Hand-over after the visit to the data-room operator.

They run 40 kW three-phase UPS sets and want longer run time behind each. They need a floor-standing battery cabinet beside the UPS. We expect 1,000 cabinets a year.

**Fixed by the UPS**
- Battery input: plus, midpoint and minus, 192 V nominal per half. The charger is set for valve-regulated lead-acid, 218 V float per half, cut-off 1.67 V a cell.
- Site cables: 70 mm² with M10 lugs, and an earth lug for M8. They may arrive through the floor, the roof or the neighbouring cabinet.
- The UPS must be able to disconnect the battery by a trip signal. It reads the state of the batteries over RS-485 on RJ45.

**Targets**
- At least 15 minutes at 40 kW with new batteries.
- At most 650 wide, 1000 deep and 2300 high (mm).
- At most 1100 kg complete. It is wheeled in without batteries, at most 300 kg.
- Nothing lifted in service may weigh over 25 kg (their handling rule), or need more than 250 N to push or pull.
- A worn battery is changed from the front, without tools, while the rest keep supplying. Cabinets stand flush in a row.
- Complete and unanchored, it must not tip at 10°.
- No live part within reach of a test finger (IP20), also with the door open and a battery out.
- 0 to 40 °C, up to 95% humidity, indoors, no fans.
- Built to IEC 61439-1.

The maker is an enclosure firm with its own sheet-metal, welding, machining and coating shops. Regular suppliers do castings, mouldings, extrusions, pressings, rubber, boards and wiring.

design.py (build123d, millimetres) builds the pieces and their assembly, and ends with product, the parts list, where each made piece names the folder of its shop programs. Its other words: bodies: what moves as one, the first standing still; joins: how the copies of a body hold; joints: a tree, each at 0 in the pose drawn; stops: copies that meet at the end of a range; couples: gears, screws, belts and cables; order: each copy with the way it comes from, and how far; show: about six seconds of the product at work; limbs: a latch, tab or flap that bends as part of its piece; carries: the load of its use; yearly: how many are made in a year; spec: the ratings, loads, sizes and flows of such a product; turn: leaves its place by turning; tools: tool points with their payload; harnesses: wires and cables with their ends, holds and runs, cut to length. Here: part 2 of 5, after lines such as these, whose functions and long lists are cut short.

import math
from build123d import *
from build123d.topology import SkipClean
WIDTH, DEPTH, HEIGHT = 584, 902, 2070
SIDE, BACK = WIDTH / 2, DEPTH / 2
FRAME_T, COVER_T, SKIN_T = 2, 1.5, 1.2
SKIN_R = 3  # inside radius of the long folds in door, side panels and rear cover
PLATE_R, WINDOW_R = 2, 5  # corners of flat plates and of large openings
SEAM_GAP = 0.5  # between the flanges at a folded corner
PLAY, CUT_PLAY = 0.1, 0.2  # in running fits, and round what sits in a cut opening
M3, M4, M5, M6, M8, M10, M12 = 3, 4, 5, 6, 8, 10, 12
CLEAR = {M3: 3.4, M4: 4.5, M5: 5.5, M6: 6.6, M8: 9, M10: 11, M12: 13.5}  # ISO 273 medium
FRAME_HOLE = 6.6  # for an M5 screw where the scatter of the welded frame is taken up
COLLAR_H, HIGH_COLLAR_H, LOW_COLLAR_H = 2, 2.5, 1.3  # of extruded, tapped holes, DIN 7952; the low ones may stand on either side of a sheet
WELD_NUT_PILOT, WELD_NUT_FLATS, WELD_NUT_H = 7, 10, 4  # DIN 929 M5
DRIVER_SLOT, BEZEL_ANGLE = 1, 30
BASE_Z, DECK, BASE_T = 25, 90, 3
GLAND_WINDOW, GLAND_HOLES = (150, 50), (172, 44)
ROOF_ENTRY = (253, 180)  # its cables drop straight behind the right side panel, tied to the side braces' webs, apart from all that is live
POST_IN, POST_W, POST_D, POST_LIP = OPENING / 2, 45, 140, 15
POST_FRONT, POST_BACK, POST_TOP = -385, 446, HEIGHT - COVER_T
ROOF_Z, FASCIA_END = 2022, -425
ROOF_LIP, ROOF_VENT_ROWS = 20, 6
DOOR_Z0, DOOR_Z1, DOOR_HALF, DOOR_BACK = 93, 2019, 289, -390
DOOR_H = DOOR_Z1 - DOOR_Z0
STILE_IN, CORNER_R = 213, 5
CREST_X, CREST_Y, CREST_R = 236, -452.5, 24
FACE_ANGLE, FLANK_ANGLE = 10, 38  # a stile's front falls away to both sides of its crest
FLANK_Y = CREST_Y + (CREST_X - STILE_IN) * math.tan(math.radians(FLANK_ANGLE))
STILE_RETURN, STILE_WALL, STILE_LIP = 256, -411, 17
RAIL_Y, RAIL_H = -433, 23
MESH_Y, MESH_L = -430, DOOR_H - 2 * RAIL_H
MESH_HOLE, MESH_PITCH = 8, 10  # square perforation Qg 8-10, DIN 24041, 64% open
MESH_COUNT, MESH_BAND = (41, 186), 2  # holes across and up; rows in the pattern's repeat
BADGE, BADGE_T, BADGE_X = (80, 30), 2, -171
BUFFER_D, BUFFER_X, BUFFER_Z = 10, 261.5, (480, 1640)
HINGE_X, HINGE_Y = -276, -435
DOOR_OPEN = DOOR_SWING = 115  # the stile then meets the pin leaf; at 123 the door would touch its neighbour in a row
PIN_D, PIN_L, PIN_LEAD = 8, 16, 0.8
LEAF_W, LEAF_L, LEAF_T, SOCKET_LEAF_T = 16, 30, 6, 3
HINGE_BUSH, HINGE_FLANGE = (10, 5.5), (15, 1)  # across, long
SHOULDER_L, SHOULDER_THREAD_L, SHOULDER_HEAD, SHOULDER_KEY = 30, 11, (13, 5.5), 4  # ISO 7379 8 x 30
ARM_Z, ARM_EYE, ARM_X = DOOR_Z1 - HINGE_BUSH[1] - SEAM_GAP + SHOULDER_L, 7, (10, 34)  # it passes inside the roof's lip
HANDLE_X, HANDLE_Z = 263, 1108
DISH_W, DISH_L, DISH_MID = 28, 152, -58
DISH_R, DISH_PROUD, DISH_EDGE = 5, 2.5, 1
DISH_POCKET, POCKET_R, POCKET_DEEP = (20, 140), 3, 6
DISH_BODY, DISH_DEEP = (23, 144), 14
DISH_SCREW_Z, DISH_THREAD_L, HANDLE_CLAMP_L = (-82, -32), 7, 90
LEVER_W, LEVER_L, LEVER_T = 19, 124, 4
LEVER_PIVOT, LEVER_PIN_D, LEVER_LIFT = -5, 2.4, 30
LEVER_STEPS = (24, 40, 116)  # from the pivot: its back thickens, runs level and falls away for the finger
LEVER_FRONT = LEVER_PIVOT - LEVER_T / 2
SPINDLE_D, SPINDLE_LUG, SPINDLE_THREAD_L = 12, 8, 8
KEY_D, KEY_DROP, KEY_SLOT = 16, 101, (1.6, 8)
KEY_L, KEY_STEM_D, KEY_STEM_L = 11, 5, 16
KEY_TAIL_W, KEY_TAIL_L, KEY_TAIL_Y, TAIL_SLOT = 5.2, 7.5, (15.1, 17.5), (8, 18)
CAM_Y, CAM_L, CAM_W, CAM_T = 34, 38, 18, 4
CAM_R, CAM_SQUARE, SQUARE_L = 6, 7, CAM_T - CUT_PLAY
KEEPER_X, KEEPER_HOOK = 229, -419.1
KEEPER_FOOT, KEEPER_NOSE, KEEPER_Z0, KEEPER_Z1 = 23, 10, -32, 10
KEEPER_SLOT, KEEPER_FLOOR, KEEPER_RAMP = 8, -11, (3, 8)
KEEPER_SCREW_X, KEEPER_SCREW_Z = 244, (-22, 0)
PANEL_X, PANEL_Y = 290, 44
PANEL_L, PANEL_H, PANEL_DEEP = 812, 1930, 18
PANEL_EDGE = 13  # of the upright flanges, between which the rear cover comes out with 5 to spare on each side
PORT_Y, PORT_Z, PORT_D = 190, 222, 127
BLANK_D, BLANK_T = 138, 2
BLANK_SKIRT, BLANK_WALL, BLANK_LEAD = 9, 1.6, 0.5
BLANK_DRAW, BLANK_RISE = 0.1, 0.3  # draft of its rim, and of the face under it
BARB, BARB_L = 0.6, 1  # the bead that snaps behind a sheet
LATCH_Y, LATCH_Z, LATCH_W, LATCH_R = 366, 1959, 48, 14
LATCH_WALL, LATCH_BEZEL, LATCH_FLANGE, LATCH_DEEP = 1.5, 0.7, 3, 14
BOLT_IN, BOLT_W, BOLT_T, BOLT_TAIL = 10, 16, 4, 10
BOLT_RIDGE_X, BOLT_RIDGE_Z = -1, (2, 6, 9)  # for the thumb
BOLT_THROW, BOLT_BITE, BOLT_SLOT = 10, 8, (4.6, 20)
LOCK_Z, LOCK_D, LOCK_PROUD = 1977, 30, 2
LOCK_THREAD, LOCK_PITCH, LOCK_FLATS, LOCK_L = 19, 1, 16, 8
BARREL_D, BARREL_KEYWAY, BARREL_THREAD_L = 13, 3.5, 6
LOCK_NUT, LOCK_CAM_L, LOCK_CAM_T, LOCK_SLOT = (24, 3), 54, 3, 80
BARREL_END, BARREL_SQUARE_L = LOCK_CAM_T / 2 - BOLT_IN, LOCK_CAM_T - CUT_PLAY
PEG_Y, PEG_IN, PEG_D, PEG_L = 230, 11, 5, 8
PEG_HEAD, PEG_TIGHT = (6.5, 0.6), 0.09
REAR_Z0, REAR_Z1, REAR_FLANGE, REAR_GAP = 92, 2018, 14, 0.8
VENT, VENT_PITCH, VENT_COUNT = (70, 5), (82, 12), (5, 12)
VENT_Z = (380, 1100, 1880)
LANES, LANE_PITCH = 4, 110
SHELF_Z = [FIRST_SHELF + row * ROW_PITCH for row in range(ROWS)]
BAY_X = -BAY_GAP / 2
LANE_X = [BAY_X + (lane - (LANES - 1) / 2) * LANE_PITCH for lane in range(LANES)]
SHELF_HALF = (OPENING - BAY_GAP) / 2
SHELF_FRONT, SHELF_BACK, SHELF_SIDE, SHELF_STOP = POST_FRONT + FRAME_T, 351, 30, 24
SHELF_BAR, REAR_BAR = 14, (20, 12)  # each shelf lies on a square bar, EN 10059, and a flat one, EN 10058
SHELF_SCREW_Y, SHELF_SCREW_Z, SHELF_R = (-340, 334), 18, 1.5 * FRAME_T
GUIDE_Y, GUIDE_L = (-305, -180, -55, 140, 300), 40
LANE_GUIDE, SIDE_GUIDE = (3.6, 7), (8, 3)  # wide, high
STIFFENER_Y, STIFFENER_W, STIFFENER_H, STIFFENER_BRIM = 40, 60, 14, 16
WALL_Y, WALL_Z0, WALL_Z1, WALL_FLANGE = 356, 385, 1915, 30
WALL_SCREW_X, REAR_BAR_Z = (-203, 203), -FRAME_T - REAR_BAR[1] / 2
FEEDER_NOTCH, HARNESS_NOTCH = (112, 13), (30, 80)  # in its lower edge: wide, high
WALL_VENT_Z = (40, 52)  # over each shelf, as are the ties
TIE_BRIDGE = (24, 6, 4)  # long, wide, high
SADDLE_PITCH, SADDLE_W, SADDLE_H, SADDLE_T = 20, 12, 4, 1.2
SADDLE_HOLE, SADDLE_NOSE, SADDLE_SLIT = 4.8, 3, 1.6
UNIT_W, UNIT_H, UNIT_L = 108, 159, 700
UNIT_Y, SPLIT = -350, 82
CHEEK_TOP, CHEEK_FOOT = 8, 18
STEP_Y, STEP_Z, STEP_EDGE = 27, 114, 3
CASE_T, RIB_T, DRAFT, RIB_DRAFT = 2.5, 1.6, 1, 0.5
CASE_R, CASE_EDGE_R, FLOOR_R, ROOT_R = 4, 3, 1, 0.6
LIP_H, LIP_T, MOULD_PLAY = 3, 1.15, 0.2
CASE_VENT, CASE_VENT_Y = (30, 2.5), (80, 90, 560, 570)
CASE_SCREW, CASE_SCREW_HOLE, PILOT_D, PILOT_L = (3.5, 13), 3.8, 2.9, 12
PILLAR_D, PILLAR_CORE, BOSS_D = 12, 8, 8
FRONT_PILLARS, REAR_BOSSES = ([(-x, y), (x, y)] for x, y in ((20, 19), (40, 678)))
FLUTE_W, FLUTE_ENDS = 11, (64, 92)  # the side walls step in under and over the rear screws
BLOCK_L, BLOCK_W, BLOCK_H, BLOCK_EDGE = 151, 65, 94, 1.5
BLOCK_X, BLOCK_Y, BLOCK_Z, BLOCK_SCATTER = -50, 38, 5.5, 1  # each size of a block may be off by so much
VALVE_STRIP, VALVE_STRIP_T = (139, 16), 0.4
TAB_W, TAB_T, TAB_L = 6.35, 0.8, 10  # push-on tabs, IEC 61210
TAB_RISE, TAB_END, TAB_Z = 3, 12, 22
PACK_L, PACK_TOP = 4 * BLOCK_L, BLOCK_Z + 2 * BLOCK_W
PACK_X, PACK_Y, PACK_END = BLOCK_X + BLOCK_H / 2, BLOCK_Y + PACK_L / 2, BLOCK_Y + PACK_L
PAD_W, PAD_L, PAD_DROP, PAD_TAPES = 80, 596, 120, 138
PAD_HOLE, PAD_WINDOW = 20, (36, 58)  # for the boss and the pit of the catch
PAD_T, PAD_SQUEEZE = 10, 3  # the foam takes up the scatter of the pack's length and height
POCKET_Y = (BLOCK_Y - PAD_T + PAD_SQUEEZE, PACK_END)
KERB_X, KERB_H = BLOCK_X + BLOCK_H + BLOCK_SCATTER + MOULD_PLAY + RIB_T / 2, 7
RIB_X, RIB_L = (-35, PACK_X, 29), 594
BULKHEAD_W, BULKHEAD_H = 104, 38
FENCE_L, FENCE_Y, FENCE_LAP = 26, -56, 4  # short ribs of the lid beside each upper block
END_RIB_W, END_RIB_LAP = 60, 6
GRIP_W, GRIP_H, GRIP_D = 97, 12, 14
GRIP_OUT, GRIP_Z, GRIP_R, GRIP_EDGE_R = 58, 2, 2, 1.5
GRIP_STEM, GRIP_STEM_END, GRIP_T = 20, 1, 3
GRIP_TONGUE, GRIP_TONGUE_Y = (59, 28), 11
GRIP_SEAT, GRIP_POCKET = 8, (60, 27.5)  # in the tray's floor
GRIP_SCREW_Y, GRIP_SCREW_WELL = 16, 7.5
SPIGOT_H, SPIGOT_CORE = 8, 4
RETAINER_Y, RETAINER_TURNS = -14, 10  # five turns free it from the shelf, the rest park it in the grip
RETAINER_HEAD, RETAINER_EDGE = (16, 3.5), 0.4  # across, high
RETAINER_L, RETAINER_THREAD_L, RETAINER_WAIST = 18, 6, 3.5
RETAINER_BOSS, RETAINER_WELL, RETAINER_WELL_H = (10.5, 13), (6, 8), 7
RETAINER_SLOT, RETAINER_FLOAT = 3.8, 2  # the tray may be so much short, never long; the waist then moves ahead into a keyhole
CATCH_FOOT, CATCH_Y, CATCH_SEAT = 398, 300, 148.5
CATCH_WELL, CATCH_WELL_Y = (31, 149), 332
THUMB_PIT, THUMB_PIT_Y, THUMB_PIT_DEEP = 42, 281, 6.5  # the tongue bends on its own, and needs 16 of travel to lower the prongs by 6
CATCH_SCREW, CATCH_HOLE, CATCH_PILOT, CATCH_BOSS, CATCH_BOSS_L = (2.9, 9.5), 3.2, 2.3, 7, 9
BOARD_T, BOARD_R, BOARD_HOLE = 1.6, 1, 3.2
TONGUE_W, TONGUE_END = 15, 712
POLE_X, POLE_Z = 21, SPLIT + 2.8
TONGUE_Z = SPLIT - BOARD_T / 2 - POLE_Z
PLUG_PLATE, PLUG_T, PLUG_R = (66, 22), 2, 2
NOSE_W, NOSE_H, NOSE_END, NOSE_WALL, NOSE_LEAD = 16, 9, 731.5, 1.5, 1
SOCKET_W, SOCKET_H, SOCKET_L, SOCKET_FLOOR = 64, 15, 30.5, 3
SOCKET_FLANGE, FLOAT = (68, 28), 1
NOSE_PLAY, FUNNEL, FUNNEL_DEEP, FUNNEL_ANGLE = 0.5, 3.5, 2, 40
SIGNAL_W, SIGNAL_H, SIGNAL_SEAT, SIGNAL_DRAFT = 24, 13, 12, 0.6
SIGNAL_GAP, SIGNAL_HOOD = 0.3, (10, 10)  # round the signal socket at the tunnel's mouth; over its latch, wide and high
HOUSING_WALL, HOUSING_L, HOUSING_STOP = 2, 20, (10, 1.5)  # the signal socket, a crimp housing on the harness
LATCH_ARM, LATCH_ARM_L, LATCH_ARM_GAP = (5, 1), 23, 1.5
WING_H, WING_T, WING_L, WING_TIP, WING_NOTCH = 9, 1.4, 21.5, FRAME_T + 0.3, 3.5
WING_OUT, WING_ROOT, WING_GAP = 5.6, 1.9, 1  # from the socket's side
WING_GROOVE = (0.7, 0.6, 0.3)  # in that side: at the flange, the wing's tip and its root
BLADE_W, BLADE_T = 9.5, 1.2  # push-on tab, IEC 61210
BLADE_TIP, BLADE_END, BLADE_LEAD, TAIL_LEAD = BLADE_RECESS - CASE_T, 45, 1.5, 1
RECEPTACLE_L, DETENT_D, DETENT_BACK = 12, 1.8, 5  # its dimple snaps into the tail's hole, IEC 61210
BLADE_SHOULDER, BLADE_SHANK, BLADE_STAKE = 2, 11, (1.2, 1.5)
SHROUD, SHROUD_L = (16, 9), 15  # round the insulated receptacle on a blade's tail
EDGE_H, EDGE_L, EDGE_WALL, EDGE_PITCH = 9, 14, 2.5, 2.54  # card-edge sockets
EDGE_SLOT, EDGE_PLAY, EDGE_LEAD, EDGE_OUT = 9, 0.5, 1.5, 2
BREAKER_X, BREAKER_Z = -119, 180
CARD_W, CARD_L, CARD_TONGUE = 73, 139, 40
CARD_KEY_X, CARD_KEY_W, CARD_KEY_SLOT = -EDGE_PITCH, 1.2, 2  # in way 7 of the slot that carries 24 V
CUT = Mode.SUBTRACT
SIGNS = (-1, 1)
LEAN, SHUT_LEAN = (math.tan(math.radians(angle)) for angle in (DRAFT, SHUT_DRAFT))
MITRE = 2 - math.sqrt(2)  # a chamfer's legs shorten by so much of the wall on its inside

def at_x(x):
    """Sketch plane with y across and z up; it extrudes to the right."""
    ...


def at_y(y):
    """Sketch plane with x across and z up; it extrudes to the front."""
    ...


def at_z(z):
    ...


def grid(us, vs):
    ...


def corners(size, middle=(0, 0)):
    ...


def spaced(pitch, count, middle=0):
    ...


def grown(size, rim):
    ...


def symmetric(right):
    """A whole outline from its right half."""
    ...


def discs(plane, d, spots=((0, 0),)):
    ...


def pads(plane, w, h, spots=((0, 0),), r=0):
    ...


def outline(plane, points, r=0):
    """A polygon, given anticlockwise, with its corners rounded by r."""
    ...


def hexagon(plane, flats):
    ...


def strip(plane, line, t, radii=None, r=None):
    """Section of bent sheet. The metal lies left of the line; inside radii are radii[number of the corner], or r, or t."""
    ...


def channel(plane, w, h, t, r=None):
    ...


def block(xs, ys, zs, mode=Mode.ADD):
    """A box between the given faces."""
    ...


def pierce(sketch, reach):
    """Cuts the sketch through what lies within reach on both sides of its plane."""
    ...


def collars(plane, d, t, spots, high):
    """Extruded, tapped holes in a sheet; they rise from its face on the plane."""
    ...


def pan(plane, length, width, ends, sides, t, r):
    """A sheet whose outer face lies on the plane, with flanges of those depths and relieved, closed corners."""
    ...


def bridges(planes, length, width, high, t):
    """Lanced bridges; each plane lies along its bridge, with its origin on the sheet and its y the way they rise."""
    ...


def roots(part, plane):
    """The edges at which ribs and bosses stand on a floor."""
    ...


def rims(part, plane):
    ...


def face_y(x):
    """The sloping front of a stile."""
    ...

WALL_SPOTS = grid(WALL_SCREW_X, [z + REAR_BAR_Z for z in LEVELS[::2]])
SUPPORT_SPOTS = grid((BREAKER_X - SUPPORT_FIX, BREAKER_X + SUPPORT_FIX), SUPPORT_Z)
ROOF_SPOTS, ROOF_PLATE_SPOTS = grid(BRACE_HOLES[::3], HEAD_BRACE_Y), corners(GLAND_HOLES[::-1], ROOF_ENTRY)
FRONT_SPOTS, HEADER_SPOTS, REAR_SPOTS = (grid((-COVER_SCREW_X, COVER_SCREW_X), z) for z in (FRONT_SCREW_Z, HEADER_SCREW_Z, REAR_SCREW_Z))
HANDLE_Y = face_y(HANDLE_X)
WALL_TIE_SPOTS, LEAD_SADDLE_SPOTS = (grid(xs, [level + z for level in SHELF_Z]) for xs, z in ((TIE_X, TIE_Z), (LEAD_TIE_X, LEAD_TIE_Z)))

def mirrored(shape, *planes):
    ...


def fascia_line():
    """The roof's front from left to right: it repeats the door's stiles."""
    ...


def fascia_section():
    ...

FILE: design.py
def make_roof():
    t, drop = COVER_T, ROOF_Z - HEIGHT
    with BuildPart() as part:
        skirts = [(SIDE - ROOF_LIP, drop), (SIDE, drop), (SIDE, 0), (-SIDE, 0), (-SIDE, drop), (ROOF_LIP - SIDE, drop)]
        extrude(strip(at_y(BACK - 2 * t), skirts, t), BACK - 2 * t - FASCIA_END)
        extrude(strip(at_x(0), [(BACK, drop), (BACK, 0), (0, 0)], t), SIDE - 2 * t, both=True)
        # The top runs on into the fascia, which is welded to its edge
        with BuildSketch(at_z(-t)) as nose:
            Polygon(*fascia_line(), align=None)
            fillet(nose.vertices().group_by(Axis.Y)[0], CREST_R + 2 * t)
            Rectangle(WIDTH - 4 * t, 2 * DEPTH, mode=Mode.INTERSECT)
            with Locations(*[(s * SIDE, face_y(SIDE)) for s in SIGNS]):
                Circle(CORNER_R + t, mode=CUT)
            add(fascia_section(), mode=CUT)
        extrude(amount=t)
        # Slots for the side panels' bolts and cams
        bolt_x = (BOLT_IN - PANEL_X, PANEL_X - BOLT_IN)
        pierce(pads(at_z(drop), *BOLT_SLOT, grid(bolt_x, (PANEL_Y - LATCH_Y, PANEL_Y + LATCH_Y))), t)
        pierce(pads(at_z(drop), BOLT_SLOT[0], LOCK_SLOT, grid(bolt_x, [PANEL_Y])), t)
        # Cable entry, screw holes and vents for charging gas
        pierce(pads(at_z(0), *GLAND_WINDOW[::-1], [ROOF_ENTRY], WINDOW_R), t)
        pierce(discs(at_z(0), FRAME_HOLE, ROOF_SPOTS), t)
        pierce(discs(at_z(0), WELD_NUT_PILOT, ROOF_PLATE_SPOTS), t)
        pierce(pads(at_z(0), *VENT, grid(spaced(VENT_PITCH[0], VENT_COUNT[0]), spaced(VENT_PITCH[1], ROOF_VENT_ROWS))), t)
    return part.part


def make_roof_fascia():
    with BuildPart() as part:
        extrude(fascia_section(), HEIGHT - ROOF_Z)
    return part.part


# Door

def stile(*lip):
    line = [(STILE_IN, STILE_WALL), (STILE_IN, FLANK_Y), (CREST_X, CREST_Y),
            (DOOR_HALF, face_y(DOOR_HALF)), (DOOR_HALF, DOOR_BACK), (STILE_RETURN, DOOR_BACK), *lip]
    with BuildPart() as part:
        extrude(strip(at_z(0), [(x - HANDLE_X, y - HANDLE_Y) for x, y in line], SKIN_T, {2: CREST_R, 3: CORNER_R}, SKIN_R), DOOR_H)
    return part.part


def make_hinge_stile():  # a lip on its return carries the earth stud, and turns the cut edge away from the strap
    return mirrored(stile((STILE_RETURN, DOOR_BACK - STILE_LIP)), Plane.YZ)


def make_latch_stile():
    with BuildPart() as part:
        add(stile())
        face = at_y(0).rotated((0, 0, FACE_ANGLE))
        pierce(pads(face, *grown(DISH_BODY, CUT_PLAY), [(0, HANDLE_Z + DISH_MID - DOOR_Z0)]), 2 * SKIN_T)
    return part.part


def make_door_rail():
    with BuildPart() as part:
        extrude(channel(Plane((0, 0, 0), (0, 0, 1), (-1, 0, 0)), RAIL_H, STILE_WALL - RAIL_Y, SKIN_T), STILE_IN, both=True)
    return part.part


def door_skin():
    """The door's sheet before it is perforated; its two flanges lie against the stiles."""
    with BuildPart() as part:
        extrude(channel(at_y(0), 2 * STILE_IN, STILE_WALL - MESH_Y, SKIN_T, SKIN_R), MESH_L / 2, both=True)
    return part.part


def make_door_mesh():
    across, rows = MESH_COUNT
    middles = grid(spaced(MESH_PITCH, across), spaced(MESH_PITCH, MESH_BAND))
    holes = [Wire.make_polygon([a, c, d, b]) for a, b, c, d in (corners((MESH_HOLE, MESH_HOLE), middle) for middle in middles)]
    with BuildPart() as band:
        extrude(Face(pads(at_z(0), across * MESH_PITCH, MESH_BAND * MESH_PITCH).wire(), holes), SKIN_T, dir=(0, 0, 1), clean=False)
    with SkipClean(), BuildPart() as part:
        add(door_skin())
        pierce(pads(at_z(0), across * MESH_PITCH, rows * MESH_PITCH), SKIN_T)
        with GridLocations(0, MESH_BAND * MESH_PITCH, 1, rows // MESH_BAND):
            add(band.part, clean=False)
    return part.part


def make_badge():
    with BuildPart() as part:
        extrude(pads(at_y(0), *BADGE, r=PLATE_R), BADGE_T)
    return part.part


def make_hinge_pin_leaf():  # lies on the deck along the stile's face; the stile's side stops flat against its slanted end
    half, side, slant = LEAF_W / 2, DOOR_HALF + HINGE_X - SKIN_T, math.radians(180 - DOOR_SWING + FACE_ANGLE)
    stop = [(LEAF_L, (side - LEAF_L * math.cos(slant)) / math.sin(slant)), ((side - half * math.sin(slant)) / math.cos(slant), half)]
    with BuildPart() as part:
        with BuildSketch() as plan:
            Polygon((0, -half), (LEAF_L, -half), *stop, (0, half), align=None)
            fillet(plan.vertices().sort_by(Axis.X)[2:], PLATE_R)
            Circle(half)
        extrude(amount=LEAF_T)
        Hole(PIN_D / 2)
    return part.part


def make_hinge_socket_leaf():  # fills the stile's corner at each end and takes a bush
    left, right = SKIN_T - DOOR_HALF, -STILE_RETURN - SKIN_T
    front = [(x, face_y(-x) + SKIN_T / math.cos(math.radians(FACE_ANGLE))) for x in (left, right)]
    back = grid((right, left), [DOOR_BACK - SKIN_T])
    with BuildPart() as part:
        extrude(outline(at_z(0), [(x - HINGE_X, y - HINGE_Y) for x, y in front + back], CORNER_R + SEAM_GAP), SOCKET_LEAF_T)
        Hole(HINGE_BUSH[0] / 2)
    return part.part


def make_hinge_arm():  # reaches from the post over the door, behind the fascia
    (left, right), root = ARM_X, POST_FRONT - HINGE_Y
    with BuildPart() as part:
        with BuildSketch() as plan:
            Polygon((-ARM_EYE, -ARM_EYE), (right, -ARM_EYE), (right, root), (left, root), (left, ARM_EYE), (-ARM_EYE, ARM_EYE), align=None)
            fillet(plan.vertices().sort_by(Axis.Y)[:4], WINDOW_R)
        extrude(amount=LEAF_T)
        Hole(M6 / 2)
    return part.part


def make_hinge_pin():
    with BuildPart() as part:
        extrude(discs(at_z(0), PIN_D), PIN_L)
        chamfer(part.edges().filter_by(GeomType.CIRCLE), PIN_LEAD)
    return part.part


def make_hinge_bush():
    with BuildPart() as part:
        for across, length in (HINGE_FLANGE, HINGE_BUSH):
            extrude(discs(at_z(0), across), length)
        Hole((PIN_D + PLAY) / 2)
    return part.part


def make_hinge_screw():  # the upper pivot; with it out, the open door tilts from under the fascia and lifts off
    across, high = SHOULDER_HEAD
    with BuildPart() as part:
        extrude(discs(at_z(0), PIN_D), SHOULDER_L)
        extrude(discs(at_z(SHOULDER_L), across), high)
        extrude(discs(at_z(0), M6), -SHOULDER_THREAD_L)
        pierce(hexagon(at_z(SHOULDER_L + high), SHOULDER_KEY), high / 2)
    return part.part


def make_handle_dish():
    middle, key = [(0, DISH_MID)], [(0, -KEY_DROP)]
    with BuildPart() as part:
        extrude(pads(at_y(0), DISH_W, DISH_L, middle, DISH_R), DISH_PROUD)
        chamfer(part.faces().sort_by(Axis.Y)[0].edges(), DISH_EDGE)
        extrude(pads(at_y(0), *DISH_BODY, middle), -DISH_DEEP)
        pierce(pads(at_y(0), *DISH_POCKET, middle, POCKET_R), POCKET_DEEP)
        pierce(discs(at_y(0), SPINDLE_D + PLAY), DISH_DEEP)
        # The key's tail passes this slot only when it is turned
        pierce(pads(at_y(0), *TAIL_SLOT, key), DISH_DEEP)
        pierce(discs(at_y(DISH_DEEP), LEVER_W, key), POCKET_DEEP)
        pierce(discs(at_y(DISH_DEEP), M4, grid([0], DISH_SCREW_Z)), DISH_THREAD_L)
    return part.part


def make_handle_spindle():
    with BuildPart() as part:
        extrude(discs(at_y(POCKET_DEEP), LEVER_W), POCKET_DEEP + DISH_PROUD)
        block((-SPINDLE_LUG / 2, SPINDLE_LUG / 2), (LEVER_FRONT, 0), (-LEVER_T / 2, SPINDLE_LUG))
        extrude(discs(at_x(0), LEVER_PIN_D, [(LEVER_PIVOT, 0)]), LEVER_W / 2, both=True)
        extrude(discs(at_y(CAM_Y), SPINDLE_D), CAM_Y)
        extrude(pads(at_y(CAM_Y), CAM_SQUARE, CAM_SQUARE), -SQUARE_L)
        pierce(discs(at_y(CAM_Y), M4), SPINDLE_THREAD_L)
    return part.part


def make_handle_lever():
    back, fork, key = LEVER_FRONT + LEVER_T, SPINDLE_LUG / 2 + PLAY, [(0, -KEY_DROP)]
    neck, belly, heel = LEVER_STEPS
    side = [(LEVER_FRONT, 0), (LEVER_FRONT, -LEVER_L), (0, -LEVER_L), (POCKET_DEEP, -heel), (POCKET_DEEP, -belly), (back, -neck), (back, 0)]
    with BuildPart() as part:
        extrude(outline(at_x(0), side), LEVER_W / 2, both=True)
        fillet(part.edges().filter_by(Axis.X).group_by(Axis.Z)[0].sort_by(Axis.Y)[0], LEVER_T)
        extrude(discs(at_x(0), LEVER_T, [(LEVER_PIVOT, 0)]), LEVER_W / 2, both=True)
        block((-fork, fork), (LEVER_FRONT, 0), (-LEVER_T, LEVER_T), CUT)
        pierce(discs(at_x(0), LEVER_PIN_D + PLAY, [(LEVER_PIVOT, 0)]), LEVER_W / 2)
        pierce(discs(at_y(LEVER_FRONT), KEY_D + PLAY, key), KEY_L)
        pierce(discs(at_y(0), KEY_STEM_D + PLAY, key), POCKET_DEEP)
    return part.part


def make_key_barrel():
    with BuildPart() as part:
        extrude(discs(at_y(0), KEY_D), -KEY_L)
        extrude(discs(at_y(0), KEY_STEM_D), -KEY_STEM_L)
        block((-KEY_TAIL_W / 2, KEY_TAIL_L), KEY_TAIL_Y, (-KEY_TAIL_W / 2, KEY_TAIL_W / 2))
        pierce(pads(at_y(0), *KEY_SLOT), KEY_STEM_L / 2)
    return part.part


def make_handle_clamp():
    back, half = DISH_DEEP + COVER_T, DISH_W / 2
    with BuildPart() as part:
        line = [(half, SKIN_T), (half, back), (-half, back), (-half, SKIN_T)]
        extrude(strip(at_z(sum(DISH_SCREW_Z) / 2), line, COVER_T), HANDLE_CLAMP_L / 2, both=True)
        pierce(discs(at_y(back), CLEAR[M4], grid([0], DISH_SCREW_Z)), COVER_T)
    return part.part


def cam(length, t):
    """A tongue on a square spindle, pointing along x."""
    with BuildPart() as part:
        extrude(pads(at_z(0), length + CAM_W / 2, CAM_W, [((length - CAM_W / 2) / 2, 0)], CAM_R), t)
        pierce(pads(at_z(0), CAM_SQUARE + CUT_PLAY, CAM_SQUARE + CUT_PLAY), t)
    return part.part


def make_door_cam():
    return cam(CAM_L, CAM_T)


def make_lock_cam():
    return cam(LOCK_CAM_L, LOCK_CAM_T)


def make_keeper():
    hook, (draw, ramp) = KEEPER_HOOK - POST_FRONT, KEEPER_RAMP
    slot = [(hook, KEEPER_FLOOR), (hook + KEEPER_SLOT, KEEPER_FLOOR), (hook + KEEPER_SLOT, KEEPER_Z1), (hook - draw, KEEPER_Z1), (hook, KEEPER_Z1 - ramp)]
    with BuildPart() as part:
        extrude(strip(at_z(KEEPER_Z0), [(KEEPER_FOOT, 0), (0, 0), (0, hook - KEEPER_NOSE)], FRAME_T), KEEPER_Z1 - KEEPER_Z0)
        # The cam drops in from above, down a ramp that draws the door shut
        pierce(outline(at_x(0), slot), FRAME_T)
        pierce(discs(at_y(0), CLEAR[M5], grid([KEEPER_SCREW_X - KEEPER_X], KEEPER_SCREW_Z)), FRAME_T)
    return part.part


def make_door_buffer():  # as it sits: the cam squeezes it by 1 against the post
    with BuildPart() as part:
        extrude(discs(at_z(0), BUFFER_D), DOOR_BACK - POST_FRONT)
    return part.part


# Side panels, drawn as the right one with its outer face on x = 0, and rear cover

def double_d(plane, play, z=0):
    """The section of a cam lock: its thread with two flats."""
    with BuildSketch(plane) as sketch:
        with Locations((0, z)):
            Circle((LOCK_THREAD + play) / 2)
            Rectangle(LOCK_FLATS + play, LOCK_D, mode=Mode.INTERSECT)
    return sketch.sketch


def make_side_panel():
    with BuildPart() as part:
        pan(Plane((0, 0, PANEL_H / 2), (0, 0, 1), (-1, 0, 0)), PANEL_H, PANEL_L, PANEL_DEEP, PANEL_EDGE, SKIN_T, SKIN_R)
        pierce(discs(at_x(0), PORT_D, grid((-PORT_Y, PORT_Y), [PORT_Z - DECK])), SKIN_T)
        pierce(pads(at_x(0), LATCH_W + CUT_PLAY, LATCH_W + CUT_PLAY, grid((-LATCH_Y, LATCH_Y), [LATCH_Z - DECK]), LATCH_R), SKIN_T)
        pierce(double_d(at_x(0), CUT_PLAY, LOCK_Z - DECK), SKIN_T)
        # Notches for bolts and cam above, holes for the pegs below
        notch = 2 * (PANEL_DEEP - BOLT_IN + BOLT_T / 2 + SEAM_GAP)
        pierce(pads(at_z(PANEL_H), notch, BOLT_SLOT[1], grid([-PANEL_DEEP], (-LATCH_Y, LATCH_Y))), SKIN_T)
        pierce(pads(at_z(PANEL_H), notch, LOCK_SLOT, [(-PANEL_DEEP, 0)]), SKIN_T)
        pierce(discs(at_z(0), PEG_D, grid([-PEG_IN], (-PEG_Y, PEG_Y))), SKIN_T)
    return part.part


def make_port_blank():
    rim, neck = BLANK_D / 2, PORT_D / 2 - PLAY
    # The bead on its skirt snaps behind the panel with a square shoulder, and is freed only from inside
    skirt = [(neck - BLANK_WALL, 0), (neck - BLANK_WALL + 2 * BLANK_DRAW, -BLANK_SKIRT), (neck - BLANK_LEAD, -BLANK_SKIRT)]
    bead = [(neck + BARB, -SKIN_T - BARB_L), (neck + BARB, -SKIN_T - CUT_PLAY), (neck, -SKIN_T - CUT_PLAY), (neck, 0)]
    with BuildPart() as part:
        revolve(outline(at_y(0), [(0, 0), *skirt, *bead, (rim, BLANK_RISE), (rim - BLANK_DRAW, BLANK_T), (0, BLANK_T)]), Axis.Z)
        fillet(rims(part, at_z(0)) + rims(part, at_z(BLANK_T)), ROOT_R)
    return part.part


def make_latch_cup():
    size, guide = (LATCH_W, LATCH_W), BOLT_T / 2 + PLAY
    with BuildPart() as part:
        extrude(pads(at_x(-SKIN_T), *grown(size, LATCH_FLANGE), r=LATCH_R), -LATCH_DEEP)
        extrude(pads(at_x(-SKIN_T), *size, r=LATCH_R), SKIN_T)
        extrude(pads(at_x(0), *grown(size, LATCH_BEZEL), r=LATCH_R + LATCH_BEZEL), LATCH_WALL, taper=BEZEL_ANGLE)
        pierce(pads(at_x(0), *grown(size, -LATCH_WALL), r=LATCH_R - LATCH_WALL), BOLT_IN - BOLT_T / 2)
        block((-BOLT_IN - guide, guide - BOLT_IN), (-BOLT_W / 2 - PLAY, BOLT_W / 2 + PLAY), (-BOLT_THROW - BOLT_TAIL, LATCH_W), CUT)
    return part.part


def make_latch_bolt():
    back, face, top = -BOLT_IN - BOLT_T / 2, BOLT_T / 2 - BOLT_IN, ROOF_Z + BOLT_BITE - LATCH_Z
    pad, ledge, (under, over, slope) = face + BOLT_T / 2, LATCH_W / 2 - LATCH_WALL, BOLT_RIDGE_Z
    ridge = [(face, under), (BOLT_RIDGE_X, under), (BOLT_RIDGE_X, over), (pad, slope), (pad, ledge), (face, ledge)]
    with BuildPart() as part:
        extrude(outline(at_y(0), [(back, -BOLT_TAIL), (face, -BOLT_TAIL), *ridge, (face, top), (back, top - BOLT_T)]), BOLT_W / 2, both=True)
    return part.part


def make_lock_body():
    with BuildPart() as part:
        extrude(discs(at_x(0), LOCK_D), LOCK_PROUD, taper=BEZEL_ANGLE)
        extrude(double_d(at_x(0), 0), -LOCK_L)
        pierce(discs(at_x(0), BARREL_D + PLAY), LOCK_L)
    return part.part


def make_lock_barrel():
    with BuildPart() as part:
        extrude(discs(at_x(BARREL_END), BARREL_D), LOCK_PROUD - BARREL_END)
        extrude(pads(at_x(BARREL_END), CAM_SQUARE, CAM_SQUARE), -BARREL_SQUARE_L)
        pierce(discs(at_x(BARREL_END), M4), BARREL_THREAD_L)
        pierce(pads(at_x(LOCK_PROUD), *KEY_SLOT), BARREL_KEYWAY)
    return part.part


def make_panel_peg():
    with BuildPart() as part:
        extrude(discs(at_z(SKIN_T), PEG_D), -PEG_L)
        chamfer(part.edges().sort_by(Axis.Z)[0], PIN_LEAD)
        extrude(discs(at_z(0), PEG_D + PEG_TIGHT), SKIN_T)
        extrude(discs(at_z(SKIN_T), PEG_HEAD[0]), PEG_HEAD[1])
    return part.part


def make_rear_cover():
    half = POST_IN + POST_W + SKIN_T + REAR_GAP
    rows = [z for field in VENT_Z for z in spaced(VENT_PITCH[1], VENT_COUNT[1], field - REAR_Z0)]
    with BuildPart() as part:
        line = [(half, -REAR_FLANGE), (half, SKIN_T), (-half, SKIN_T), (-half, -REAR_FLANGE)]
        extrude(strip(at_z(0), line, SKIN_T, r=SKIN_R), REAR_Z1 - REAR_Z0)
        pierce(discs(at_y(0), FRAME_HOLE, [(x, z - REAR_Z0) for x, z in REAR_SPOTS]), SKIN_T)
        pierce(pads(at_y(0), *VENT, grid(spaced(VENT_PITCH[0], VENT_COUNT[0]), rows)), SKIN_T)
    return part.part


# Bays

def make_shelf_bar():  # bears a drawn unit, and stops the catches of the row below
    with BuildPart() as part:
        extrude(pads(at_x(0), SHELF_BAR, SHELF_BAR), POST_IN, both=True)
    return part.part


def make_rear_bar():  # spaces the rear posts, bears a shelf and takes the wall's screws
    deep, high = REAR_BAR
    with BuildPart() as part:
        extrude(pads(at_x(0), deep, high, [(-deep / 2, 0)]), POST_IN, both=True)
        pierce(discs(at_y(0), M5, grid(WALL_SCREW_X, [0])), deep)
    return part.part


def make_shelf():  # carries 93 kg
    t, bend = FRAME_T, SHELF_R + FRAME_T
    with BuildPart() as part:
        floor = [(SHELF_FRONT, -t), (SHELF_BACK, -t), (SHELF_BACK, SHELF_STOP)]
        extrude(strip(at_x(0), floor, t, r=SHELF_R), SHELF_HALF - bend, both=True)
        sides = [(-SHELF_HALF, SHELF_SIDE), (-SHELF_HALF, -t), (SHELF_HALF, -t), (SHELF_HALF, SHELF_SIDE)]
        extrude(strip(at_y(SHELF_BACK - bend), sides, t, r=SHELF_R), SHELF_BACK - bend - SHELF_FRONT)
        collars(at_x(t - SHELF_HALF), M5, t, grid(SHELF_SCREW_Y, [SHELF_SCREW_Z]), COLLAR_H)
        # Lanced ribs part the lanes and guide the outer units
        lanes = [Plane((x, y, 0), (0, 1, 0), (1, 0, 0)) for x, y in grid(spaced(LANE_PITCH, LANES - 1), GUIDE_Y)]
        bridges(lanes, GUIDE_L, *LANE_GUIDE, t)
        flanks = [Plane((s * (SHELF_HALF - t), y, SHELF_SCREW_Z), (0, s, 0), (0, 0, 1)) for s, y in grid(SIGNS, GUIDE_Y)]
        bridges(flanks, GUIDE_L, *SIDE_GUIDE, t)
        # Threads of the retaining screws
        collars(at_z(-t), M5, t, grid(spaced(LANE_PITCH, LANES), [UNIT_Y + RETAINER_Y]), -LOW_COLLAR_H)
    return part.part


def make_shelf_stiffener():
    half, brim, t = STIFFENER_W / 2, STIFFENER_W / 2 + STIFFENER_BRIM, FRAME_T
    with BuildPart() as part:
        line = [(-brim, -t), (-half, -t), (-half, -STIFFENER_H), (half, -STIFFENER_H), (half, -t), (brim, -t)]
        extrude(strip(at_x(0), line, t), SHELF_HALF - SHELF_R - t, both=True)
    return part.part


def make_connector_wall():
    rows = [z - WALL_Z0 for z in SHELF_Z]
    sockets = grid(LANE_X, [z + POLE_Z for z in rows])
    with BuildPart() as part:
        extrude(channel(Plane((BAY_X, 0, 0)), 2 * SHELF_HALF, WALL_FLANGE, FRAME_T), WALL_Z1 - WALL_Z0)
        pierce(discs(at_y(0), FRAME_HOLE, [(x, z - WALL_Z0) for x, z in WALL_SPOTS]), FRAME_T)
        # Its foot shuts off the risers' splices; the feeders and the signal harness pass under it
        for x, (wide, high) in ((BREAKER_X, FEEDER_NOTCH), (POST_IN - HARNESS_NOTCH[0] / 2, HARNESS_NOTCH)):
            pierce(pads(at_y(0), wide, 2 * high, [(x, 0)]), WALL_FLANGE)
        # Each socket floats in its opening
        pierce(pads(at_y(0), *grown((SOCKET_W, SOCKET_H), FLOAT), sockets), FRAME_T)
        pierce(pads(at_y(0), SOCKET_W + 2 * WING_NOTCH, WING_H + 2 * FLOAT, sockets), FRAME_T)
        pierce(pads(at_y(0), *grown((SIGNAL_W, SIGNAL_H), FLOAT), [(x, z + TONGUE_Z) for x, z in sockets]), FRAME_T)
        # Vents, bolts of the riser supports, seats of the saddles, and bridges for the signal harness's ties
        pierce(pads(at_y(0), *VENT, grid(LANE_X, [z + up for z in rows for up in WALL_VENT_Z])), FRAME_T)
        pierce(discs(at_y(0), CLEAR[M6], [(x, z - WALL_Z0) for x, z in SUPPORT_SPOTS]), FRAME_T)
        pierce(discs(at_y(0), SADDLE_HOLE, [(x, stem) for x, z in LEAD_SADDLE_SPOTS for stem in spaced(SADDLE_PITCH, 2, z - WALL_Z0)]), FRAME_T)
        bridges([Plane((x, FRAME_T, z - WALL_Z0)) for x, z in WALL_TIE_SPOTS], *TIE_BRIDGE, FRAME_T)
    return part.part


def wing_section(y, inner, outer):
    """A slice through the socket's right wing, or through the gap under it."""
    return pads(at_y(y), outer - inner, WING_H - 2 * y * SHUT_LEAN, [((SOCKET_W + inner + outer) / 2, 0)])


def wing_gaps():
    mouth, middle, root = WING_GROOVE
    with BuildPart() as gaps:
        loft([wing_section(-CASE_T, -mouth, WING_OUT + root), wing_section(WING_TIP, -middle, WING_OUT)], ruled=True)
        loft([wing_section(WING_TIP, -middle, WING_OUT - WING_T), wing_section(WING_L - CASE_T, -root, WING_GAP)], ruled=True)
        mirror(about=Plane.YZ)
    return gaps.part


def make_bay_socket():  # floats in the wall between its flange and two sprung wings
    front, poles, signal = at_y(-CASE_T), grid((-POLE_X, POLE_X), [0]), [(0, TONGUE_Z)]
    housing, (arm_w, arm_t) = (TONGUE_W + 2 * HOUSING_WALL, EDGE_H), LATCH_ARM
    latch, over = (arm_w, 2 * (LATCH_ARM_GAP + arm_t)), [(0, TONGUE_Z + EDGE_H / 2)]
    with BuildPart() as part:
        extrude(pads(front, *SOCKET_FLANGE, r=PLUG_R), -CASE_T, taper=DRAFT)
        extrude(pads(at_y(0), SOCKET_W - 2 * POLE_X, SOCKET_H, poles, PLUG_R), -SOCKET_L - SHROUD_L, taper=DRAFT)
        extrude(pads(at_y(SOCKET_L + SHROUD_L), *SHROUD, poles, FLOOR_R), SHROUD_L, taper=DRAFT, mode=CUT)
        extrude(pads(at_y(0), SIGNAL_W, SIGNAL_H, signal, FLOOR_R), -SIGNAL_SEAT - CASE_T, taper=DRAFT)
        extrude(pads(at_y(0), *SIGNAL_HOOD, [(0, TONGUE_Z + SIGNAL_HOOD[1] / 2)], FLOOR_R), -SIGNAL_SEAT - CASE_T, taper=DRAFT)
        loft([wing_section(WING_TIP, -WING_GAP, WING_OUT), wing_section(WING_L, -WING_GAP, WING_ROOT)], ruled=True)
        mirror(about=Plane.YZ)
        add(wing_gaps(), mode=CUT)
        # A pocket with a funnel for each nose of the plug, and a slot for its blade
        extrude(pads(front, NOSE_W + NOSE_PLAY, NOSE_H + NOSE_PLAY, poles), SOCKET_FLOOR - SOCKET_L - CASE_T, taper=RIB_DRAFT, mode=CUT)
        fillet(rims(part, at_y(SOCKET_L - SOCKET_FLOOR)), ROOT_R)
        extrude(pads(front, NOSE_W + FUNNEL, NOSE_H + FUNNEL, poles), -FUNNEL_DEEP, taper=FUNNEL_ANGLE, mode=CUT)
        pierce(pads(at_y(SOCKET_L), BLADE_SHANK + MOULD_PLAY, BLADE_T + PLAY, poles), SOCKET_FLOOR)
        # The signal socket's tunnel; the groove over it keys the latch, whose barb catches at the step
        extrude(pads(front, *grown(housing, SIGNAL_GAP), signal), -SIGNAL_SEAT - CASE_T, taper=SIGNAL_DRAFT, mode=CUT)
        extrude(pads(front, *grown(latch, SIGNAL_GAP + BARB), over), -SIGNAL_SEAT - CASE_T, taper=SIGNAL_DRAFT, mode=CUT)
        pierce(pads(at_y(0), *grown(housing, PLAY), signal), SOCKET_L)
        pierce(pads(at_y(0), *grown(latch, PLAY), over), SOCKET_L)
    return part.part


def blade_blank():
    half, shank, seat, neck = BLADE_W / 2, BLADE_SHANK / 2, SOCKET_L - SOCKET_FLOOR, SOCKET_L + BLADE_STAKE[1]
    tip = [(half - BLADE_LEAD, BLADE_TIP), (half, BLADE_TIP + BLADE_LEAD)]
    shoulder = [(half, seat - BLADE_T), (half + BLADE_SHOULDER, seat - BLADE_T), (half + BLADE_SHOULDER, seat), (shank, seat)]
    tail = [(shank, neck), (half, neck), (half, BLADE_END - TAIL_LEAD), (half - TAIL_LEAD, BLADE_END)]
    with BuildPart() as part:
        extrude(outline(at_z(0), symmetric(tip + shoulder + tail)), BLADE_T / 2, both=True)
        pierce(discs(at_z(0), DETENT_D, [(0, BLADE_END - DETENT_BACK)]), BLADE_T)
    return part.part

def make_bay_blade():  # the corners of its shank are staked over the socket's floor
    shank, (spread, high) = BLADE_SHANK / 2, BLADE_STAKE
    with BuildPart() as part:
        add(blade_blank())
        extrude(outline(at_z(0), symmetric([(shank + spread, SOCKET_L), (shank, SOCKET_L + high)])), BLADE_T / 2, both=True)
    return part.part


def edge_socket(tongue, wall=EDGE_WALL, length=EDGE_L):
    """A card-edge socket with its mouth on y = 0."""
    with BuildPart() as part:
        extrude(pads(at_y(0), tongue + 2 * wall, EDGE_H), -length)
        pierce(pads(at_y(0), tongue + EDGE_PLAY, BOARD_T + EDGE_PLAY), EDGE_SLOT)
        extrude(pads(at_y(0), *grown((tongue, BOARD_T), EDGE_LEAD)), -EDGE_LEAD, taper=45, mode=CUT)
    return part.part


def make_signal_socket():  # clicks into the bay socket from behind, and comes out when its latch is pressed
    (arm_w, arm_t), (stop_w, stop_h), top = LATCH_ARM, HOUSING_STOP, EDGE_H / 2
    under, catch, stop = top + LATCH_ARM_GAP, EDGE_OUT + SIGNAL_SEAT - PLAY, EDGE_OUT + SIGNAL_SEAT + CASE_T
    over = under + arm_t
    barb = [(catch, over), (catch, over + BARB), (catch - BARB_L, over + BARB), (catch - 3 * BARB_L, over)]
    arm = [(0, top), (HOUSING_WALL, top), (HOUSING_WALL, under), (LATCH_ARM_L, under), (LATCH_ARM_L, over), *barb, (0, over)]
    with BuildPart() as part:
        add(edge_socket(TONGUE_W, HOUSING_WALL, HOUSING_L))
        extrude(outline(at_x(0), arm), arm_w / 2, both=True)
        block((-stop_w / 2, stop_w / 2), (stop, HOUSING_L), (-top - stop_h, -top))
    return part.part


def make_supply_socket():  # its key stops every card but the supply card short of the contacts
    with BuildPart() as part:
        add(edge_socket(CARD_TONGUE))
        extrude(pads(at_y(0), CARD_KEY_W, EDGE_H, [(CARD_KEY_X, 0)]), -EDGE_L)
    return part.part


# Battery unit

def case_plan(z, inset=0):
    """The case's outline at a height: drafted away from the split, with cheeks that widen toward the foot."""
    back = inset + abs(z - SPLIT) * LEAN
    cheek = CHEEK_TOP + (CHEEK_FOOT - CHEEK_TOP) * max(SPLIT - z, 0) / SPLIT - MITRE * inset
    x, y0, y1 = UNIT_W / 2 - back, back, UNIT_L - back
    return outline(at_z(z), [(-x, y0 + cheek), (cheek - x, y0), (x - cheek, y0), (x, y0 + cheek), (x, y1), (-x, y1)], CASE_R - inset)


def plug_notch():
    """The plug's opening in the rear wall, drafted away from the split."""
    low, high = POLE_Z - NOSE_H / 2 - MOULD_PLAY, POLE_Z + NOSE_H / 2 + MOULD_PLAY
    half = POLE_X + NOSE_W / 2 + MOULD_PLAY + (high - SPLIT) * SHUT_LEAN
    right = [(half - abs(z - SPLIT) * SHUT_LEAN, z) for z in (low, SPLIT, high)]
    with BuildPart() as notch:
        extrude(outline(at_y(UNIT_L), symmetric(right)), CASE_T + 1, both=True)
    return notch.part


def flutes(end, mouth, wall=0):
    """The two side recesses at the rear screws, grown by a wall; they widen from their closed end to their mouth."""
    (x, y), closed = REAR_BOSSES[1], end - math.copysign(wall, mouth - end)
    with BuildPart() as pair:
        for z in (closed, mouth):
            with BuildSketch(at_z(z)):
                SlotCenterPoint((UNIT_W / 2, y), (x, y), FLUTE_W + 2 * (wall + (abs(z - closed) - wall) * LEAN))
        loft(ruled=True)
        mirror(about=Plane.YZ)
    return pair.part


def tray_room():
    with BuildPart() as room:
        loft([case_plan(CASE_T, CASE_T), case_plan(SPLIT, CASE_T)], ruled=True)
        fillet(rims(room, at_z(CASE_T)), FLOOR_R)
        add(flutes(FLUTE_ENDS[0], 0, CASE_T), mode=CUT)
    return room.part


def make_unit_tray():
    floor, seat, ledge, board = at_z(CASE_T), at_z(GRIP_SEAT + CASE_T), FLUTE_ENDS[0] + CASE_T, SPLIT - BOARD_T
    (pocket_w, pocket_l), grip_screw = GRIP_POCKET, [(0, GRIP_SCREW_Y)]
    with BuildPart() as part:
        loft([case_plan(0), case_plan(SPLIT)], ruled=True)
        fillet(rims(part, at_z(0)), CASE_EDGE_R)
        add(flutes(FLUTE_ENDS[0], 0), mode=CUT)
        add(tray_room(), mode=CUT)
        extrude(case_plan(SPLIT, CASE_T - LIP_T) - case_plan(SPLIT, CASE_T), LIP_H - MOULD_PLAY)
        add(plug_notch(), mode=CUT)
        # Seat of the grip, screw pillars and bosses
        extrude(pads(floor, pocket_w + 2 * CASE_T, pocket_l, [(0, CASE_T + pocket_l / 2)]), GRIP_SEAT, taper=DRAFT)
        extrude(discs(seat, BOSS_D, grip_screw), PILOT_L - CASE_T, taper=DRAFT)
        extrude(discs(seat, PILLAR_D, FRONT_PILLARS), SPLIT - GRIP_SEAT - CASE_T, taper=DRAFT)
        extrude(discs(at_z(ledge), BOSS_D, REAR_BOSSES), board - ledge, taper=DRAFT)
        # Ribs and bulkheads that seat the blocks
        extrude(pads(floor, RIB_T, RIB_L, grid(RIB_X, [PACK_Y])), BLOCK_Z - CASE_T, taper=DRAFT)
        extrude(pads(floor, RIB_T, RIB_L, [(KERB_X, PACK_Y)]), KERB_H, taper=DRAFT)
        fillet(roots(part, floor) + roots(part, seat), ROOT_R)
        bulkheads = [(0, y + s * CASE_T / 2) for s, y in zip(SIGNS, POCKET_Y)]
        extrude(pads(floor, BULKHEAD_W, CASE_T, bulkheads), BULKHEAD_H, taper=DRAFT)
        # Seat and pillars are cored from below
        extrude(pads(at_z(0), pocket_w, 2 * pocket_l, r=GRIP_R), GRIP_SEAT, taper=DRAFT, mode=CUT)
        extrude(discs(at_z(GRIP_SEAT), PILLAR_CORE, FRONT_PILLARS), SPLIT - GRIP_SEAT - PILOT_L, taper=DRAFT, mode=CUT)
        for spots, mouth, way in ((FRONT_PILLARS, SPLIT, -1), (REAR_BOSSES, board, -1), (grip_screw, GRIP_SEAT, 1)):
            extrude(discs(at_z(mouth), PILOT_D, spots), way * PILOT_L, taper=RIB_DRAFT, mode=CUT)
    return part.part


def lid_step(inset):
    """What the step at the lid's front takes away."""
    y, z, top, edge = STEP_Y + inset, STEP_Z - inset, UNIT_H + 1, STEP_EDGE + (1 - MITRE) * inset
    return outline(at_x(0), [(-1, z - edge - 1), (edge, z), (y, z), (y + (top - z) * LEAN, top), (-1, top)])


def lid_room():
    with BuildPart() as room:
        loft([case_plan(SPLIT, CASE_T), case_plan(UNIT_H - CASE_T, CASE_T)], ruled=True)
        pierce(lid_step(CASE_T), UNIT_W)
        fillet(rims(room, at_z(UNIT_H - CASE_T)), FLOOR_R)
        add(flutes(FLUTE_ENDS[1], UNIT_H, CASE_T), mode=CUT)
    return room.part


def make_unit_lid():
    under, well, boss = UNIT_H - CASE_T, [(0, CATCH_WELL_Y)], [(0, CATCH_FOOT)]
    ceiling, to_pack = at_z(under), PACK_TOP - under
    pit, pit_spot = (CATCH_WELL[0] - 2 * CASE_T, THUMB_PIT), [(0, THUMB_PIT_Y)]
    with BuildPart() as part:
        loft([case_plan(SPLIT), case_plan(UNIT_H)], ruled=True)
        pierce(lid_step(0), UNIT_W)
        fillet(rims(part, at_z(UNIT_H)), CASE_EDGE_R)
        add(flutes(FLUTE_ENDS[1], UNIT_H), mode=CUT)
        add(lid_room(), mode=CUT)
        extrude(case_plan(SPLIT, LIP_T), LIP_H, mode=CUT)
        add(plug_notch(), mode=CUT)
        # Ribs that press the pad and keep the upper blocks off the wiring
        extrude(pads(ceiling, RIB_T, RIB_L, grid(RIB_X[::2], [PACK_Y])), to_pack + PAD_T - PAD_SQUEEZE, taper=RIB_DRAFT)
        fences = grid([KERB_X], spaced(BLOCK_L, 4, PACK_Y + FENCE_Y))
        extrude(pads(ceiling, RIB_T, FENCE_L, fences), to_pack - FENCE_LAP, taper=RIB_DRAFT)
        extrude(pads(ceiling, END_RIB_W, RIB_T, [(PACK_X, PACK_END + MOULD_PLAY + RIB_T / 2)]), to_pack - END_RIB_LAP, taper=RIB_DRAFT)
        # Well, thumb pit and boss of the safety catch
        extrude(pads(ceiling, *grown(CATCH_WELL, CASE_T), well, CASE_R), CATCH_SEAT - UNIT_H, taper=DRAFT)
        fillet(roots(part, ceiling), ROOT_R)
        extrude(pads(at_z(UNIT_H), *CATCH_WELL, well, FLOOR_R), CATCH_SEAT - UNIT_H, taper=DRAFT, mode=CUT)
        extrude(pads(at_z(CATCH_SEAT - CASE_T), *grown(pit, CASE_T), pit_spot, CASE_R), -THUMB_PIT_DEEP, taper=DRAFT)
        extrude(pads(at_z(CATCH_SEAT), *pit, pit_spot, FLOOR_R), -THUMB_PIT_DEEP, taper=DRAFT, mode=CUT)
        fillet(rims(part, at_z(CATCH_SEAT - THUMB_PIT_DEEP)) + roots(part, at_z(CATCH_SEAT - CASE_T)), ROOT_R)
        extrude(discs(at_z(CATCH_SEAT), CATCH_BOSS, boss), -CATCH_BOSS_L, taper=DRAFT)
        pierce(discs(at_z(CATCH_SEAT), CATCH_PILOT, boss), CATCH_BOSS_L)
        # Screw wells and gas vents
        for spots, top in ((FRONT_PILLARS, STEP_Z), (REAR_BOSSES, FLUTE_ENDS[1])):
            deep = top - SPLIT - CASE_T
            extrude(discs(at_z(top - CASE_T), PILLAR_D + 2 * deep * LEAN, spots), -deep, taper=DRAFT)
            extrude(discs(at_z(top), PILLAR_CORE + 2 * deep * LEAN, spots), -deep, taper=DRAFT, mode=CUT)
            pierce(discs(at_z(SPLIT), CASE_SCREW_HOLE, spots), CASE_T)
        pierce(pads(at_z(UNIT_H), *CASE_VENT, grid([0], CASE_VENT_Y)), CASE_T)
    return part.part


def make_battery_block():  # on its side, its top toward +x
    root, under, over = BLOCK_L / 2 - TAB_END, BLOCK_H + TAB_RISE - TAB_T / 2, BLOCK_H + TAB_RISE + TAB_T / 2
    tab = [(BLOCK_H, root), (under, root), (under, root - TAB_L), (over, root - TAB_L), (over, root + TAB_T), (BLOCK_H, root + TAB_T)]
    with BuildPart() as part:
        extrude(pads(at_x(0), BLOCK_L, BLOCK_W), BLOCK_H)
        chamfer(part.edges().filter_by(Axis.X), BLOCK_EDGE)
        extrude(pads(at_x(BLOCK_H), *VALVE_STRIP), VALVE_STRIP_T)  # covers the six valves
        for z in (-TAB_Z, TAB_Z):
            extrude(outline(at_z(z), tab), TAB_W / 2, both=True)
    return part.part


def make_block_pad():  # over the top of the pack and down its front; the lid's ribs and the front bulkhead sink into it
    with BuildPart() as part:
        extrude(strip(at_x(0), [(0, -PAD_DROP), (0, 0), (PAD_L, 0)], PAD_T), PAD_W / 2, both=True)
        pierce(discs(at_z(0), PAD_HOLE, [(-PACK_X, CATCH_FOOT - BLOCK_Y)]), PAD_T)
        pierce(pads(at_z(0), *PAD_WINDOW, [(-PACK_X, THUMB_PIT_Y - BLOCK_Y)], WINDOW_R), PAD_T)
    return part.part


def grip_plan(inset):
    """The pull bar and its stem."""
    bar, stem, y0, y1 = GRIP_W / 2 - inset, GRIP_STEM / 2 - inset, inset - GRIP_OUT, GRIP_D - GRIP_OUT - inset
    with BuildSketch(at_z(GRIP_Z)) as plan:
        Polygon(*symmetric([(bar, y0), (bar, y1), (stem, y1), (stem, GRIP_STEM_END - inset)]), align=None)
        fillet(plan.vertices().sort_by_distance((0, y1, 0))[2:], max(GRIP_R - inset, ROOT_R))
        fillet(plan.vertices().sort_by_distance((0, y1, 0))[:2], GRIP_R + inset)
    return plan.sketch


def make_unit_grip():
    ceiling, screw, retainer = GRIP_Z + GRIP_H - GRIP_T, [(0, GRIP_SCREW_Y)], [(0, RETAINER_Y - RETAINER_FLOAT / 2)]
    with BuildPart() as part:
        extrude(grip_plan(0), GRIP_H, taper=DRAFT)
        fillet(part.faces().sort_by(Axis.Z)[-1].edges(), GRIP_EDGE_R)
        # The tongue lies under the tray, and its spigots take the pull
        extrude(pads(at_z(GRIP_Z), *GRIP_TONGUE, [(0, GRIP_TONGUE_Y)], GRIP_R), GRIP_SEAT - GRIP_Z, taper=DRAFT)
        extrude(grip_plan(GRIP_T), GRIP_H - GRIP_T, taper=DRAFT, mode=CUT)
        extrude(discs(at_z(GRIP_SEAT), PILLAR_CORE - MOULD_PLAY, FRONT_PILLARS), SPIGOT_H, taper=DRAFT)
        extrude(discs(at_z(GRIP_Z), SPIGOT_CORE, FRONT_PILLARS), GRIP_SEAT - GRIP_Z + SPIGOT_H - CASE_T, taper=DRAFT, mode=CUT)
        pierce(discs(at_z(GRIP_Z), GRIP_SCREW_WELL, screw), GRIP_SEAT - CASE_T - GRIP_Z)
        pierce(discs(at_z(0), CASE_SCREW_HOLE, screw), GRIP_SEAT)
        # The retaining screw clamps this boss on the shelf; its thread turns free in the well, and parks in the threaded keyhole above
        extrude(pads(at_z(ceiling), *RETAINER_BOSS, retainer, CASE_R), -ceiling, taper=DRAFT)
        chamfer(rims(part, at_z(0)), FLOOR_R)
        extrude(pads(at_z(0), *RETAINER_WELL, retainer, CASE_T), RETAINER_WELL_H, taper=DRAFT, mode=CUT)
        extrude(pads(at_z(RETAINER_WELL_H), RETAINER_SLOT, RETAINER_SLOT + RETAINER_FLOAT, retainer, GRIP_EDGE_R), GRIP_H, taper=RIB_DRAFT, mode=CUT)
        pierce(discs(at_z(GRIP_Z), M5, [(0, RETAINER_Y)]), GRIP_H)
    return part.part


def make_retaining_screw():  # its waist keeps it captive in the grip
    with BuildPart() as part:
        extrude(discs(at_z(0), RETAINER_HEAD[0]), RETAINER_HEAD[1])
        chamfer(part.edges().filter_by(GeomType.CIRCLE), RETAINER_EDGE)
        extrude(discs(at_z(0), RETAINER_WAIST), -RETAINER_L)
        extrude(discs(at_z(-RETAINER_L), M5), RETAINER_THREAD_L)
        chamfer(part.edges().sort_by(Axis.Z)[0], RETAINER_EDGE)
    return part.part
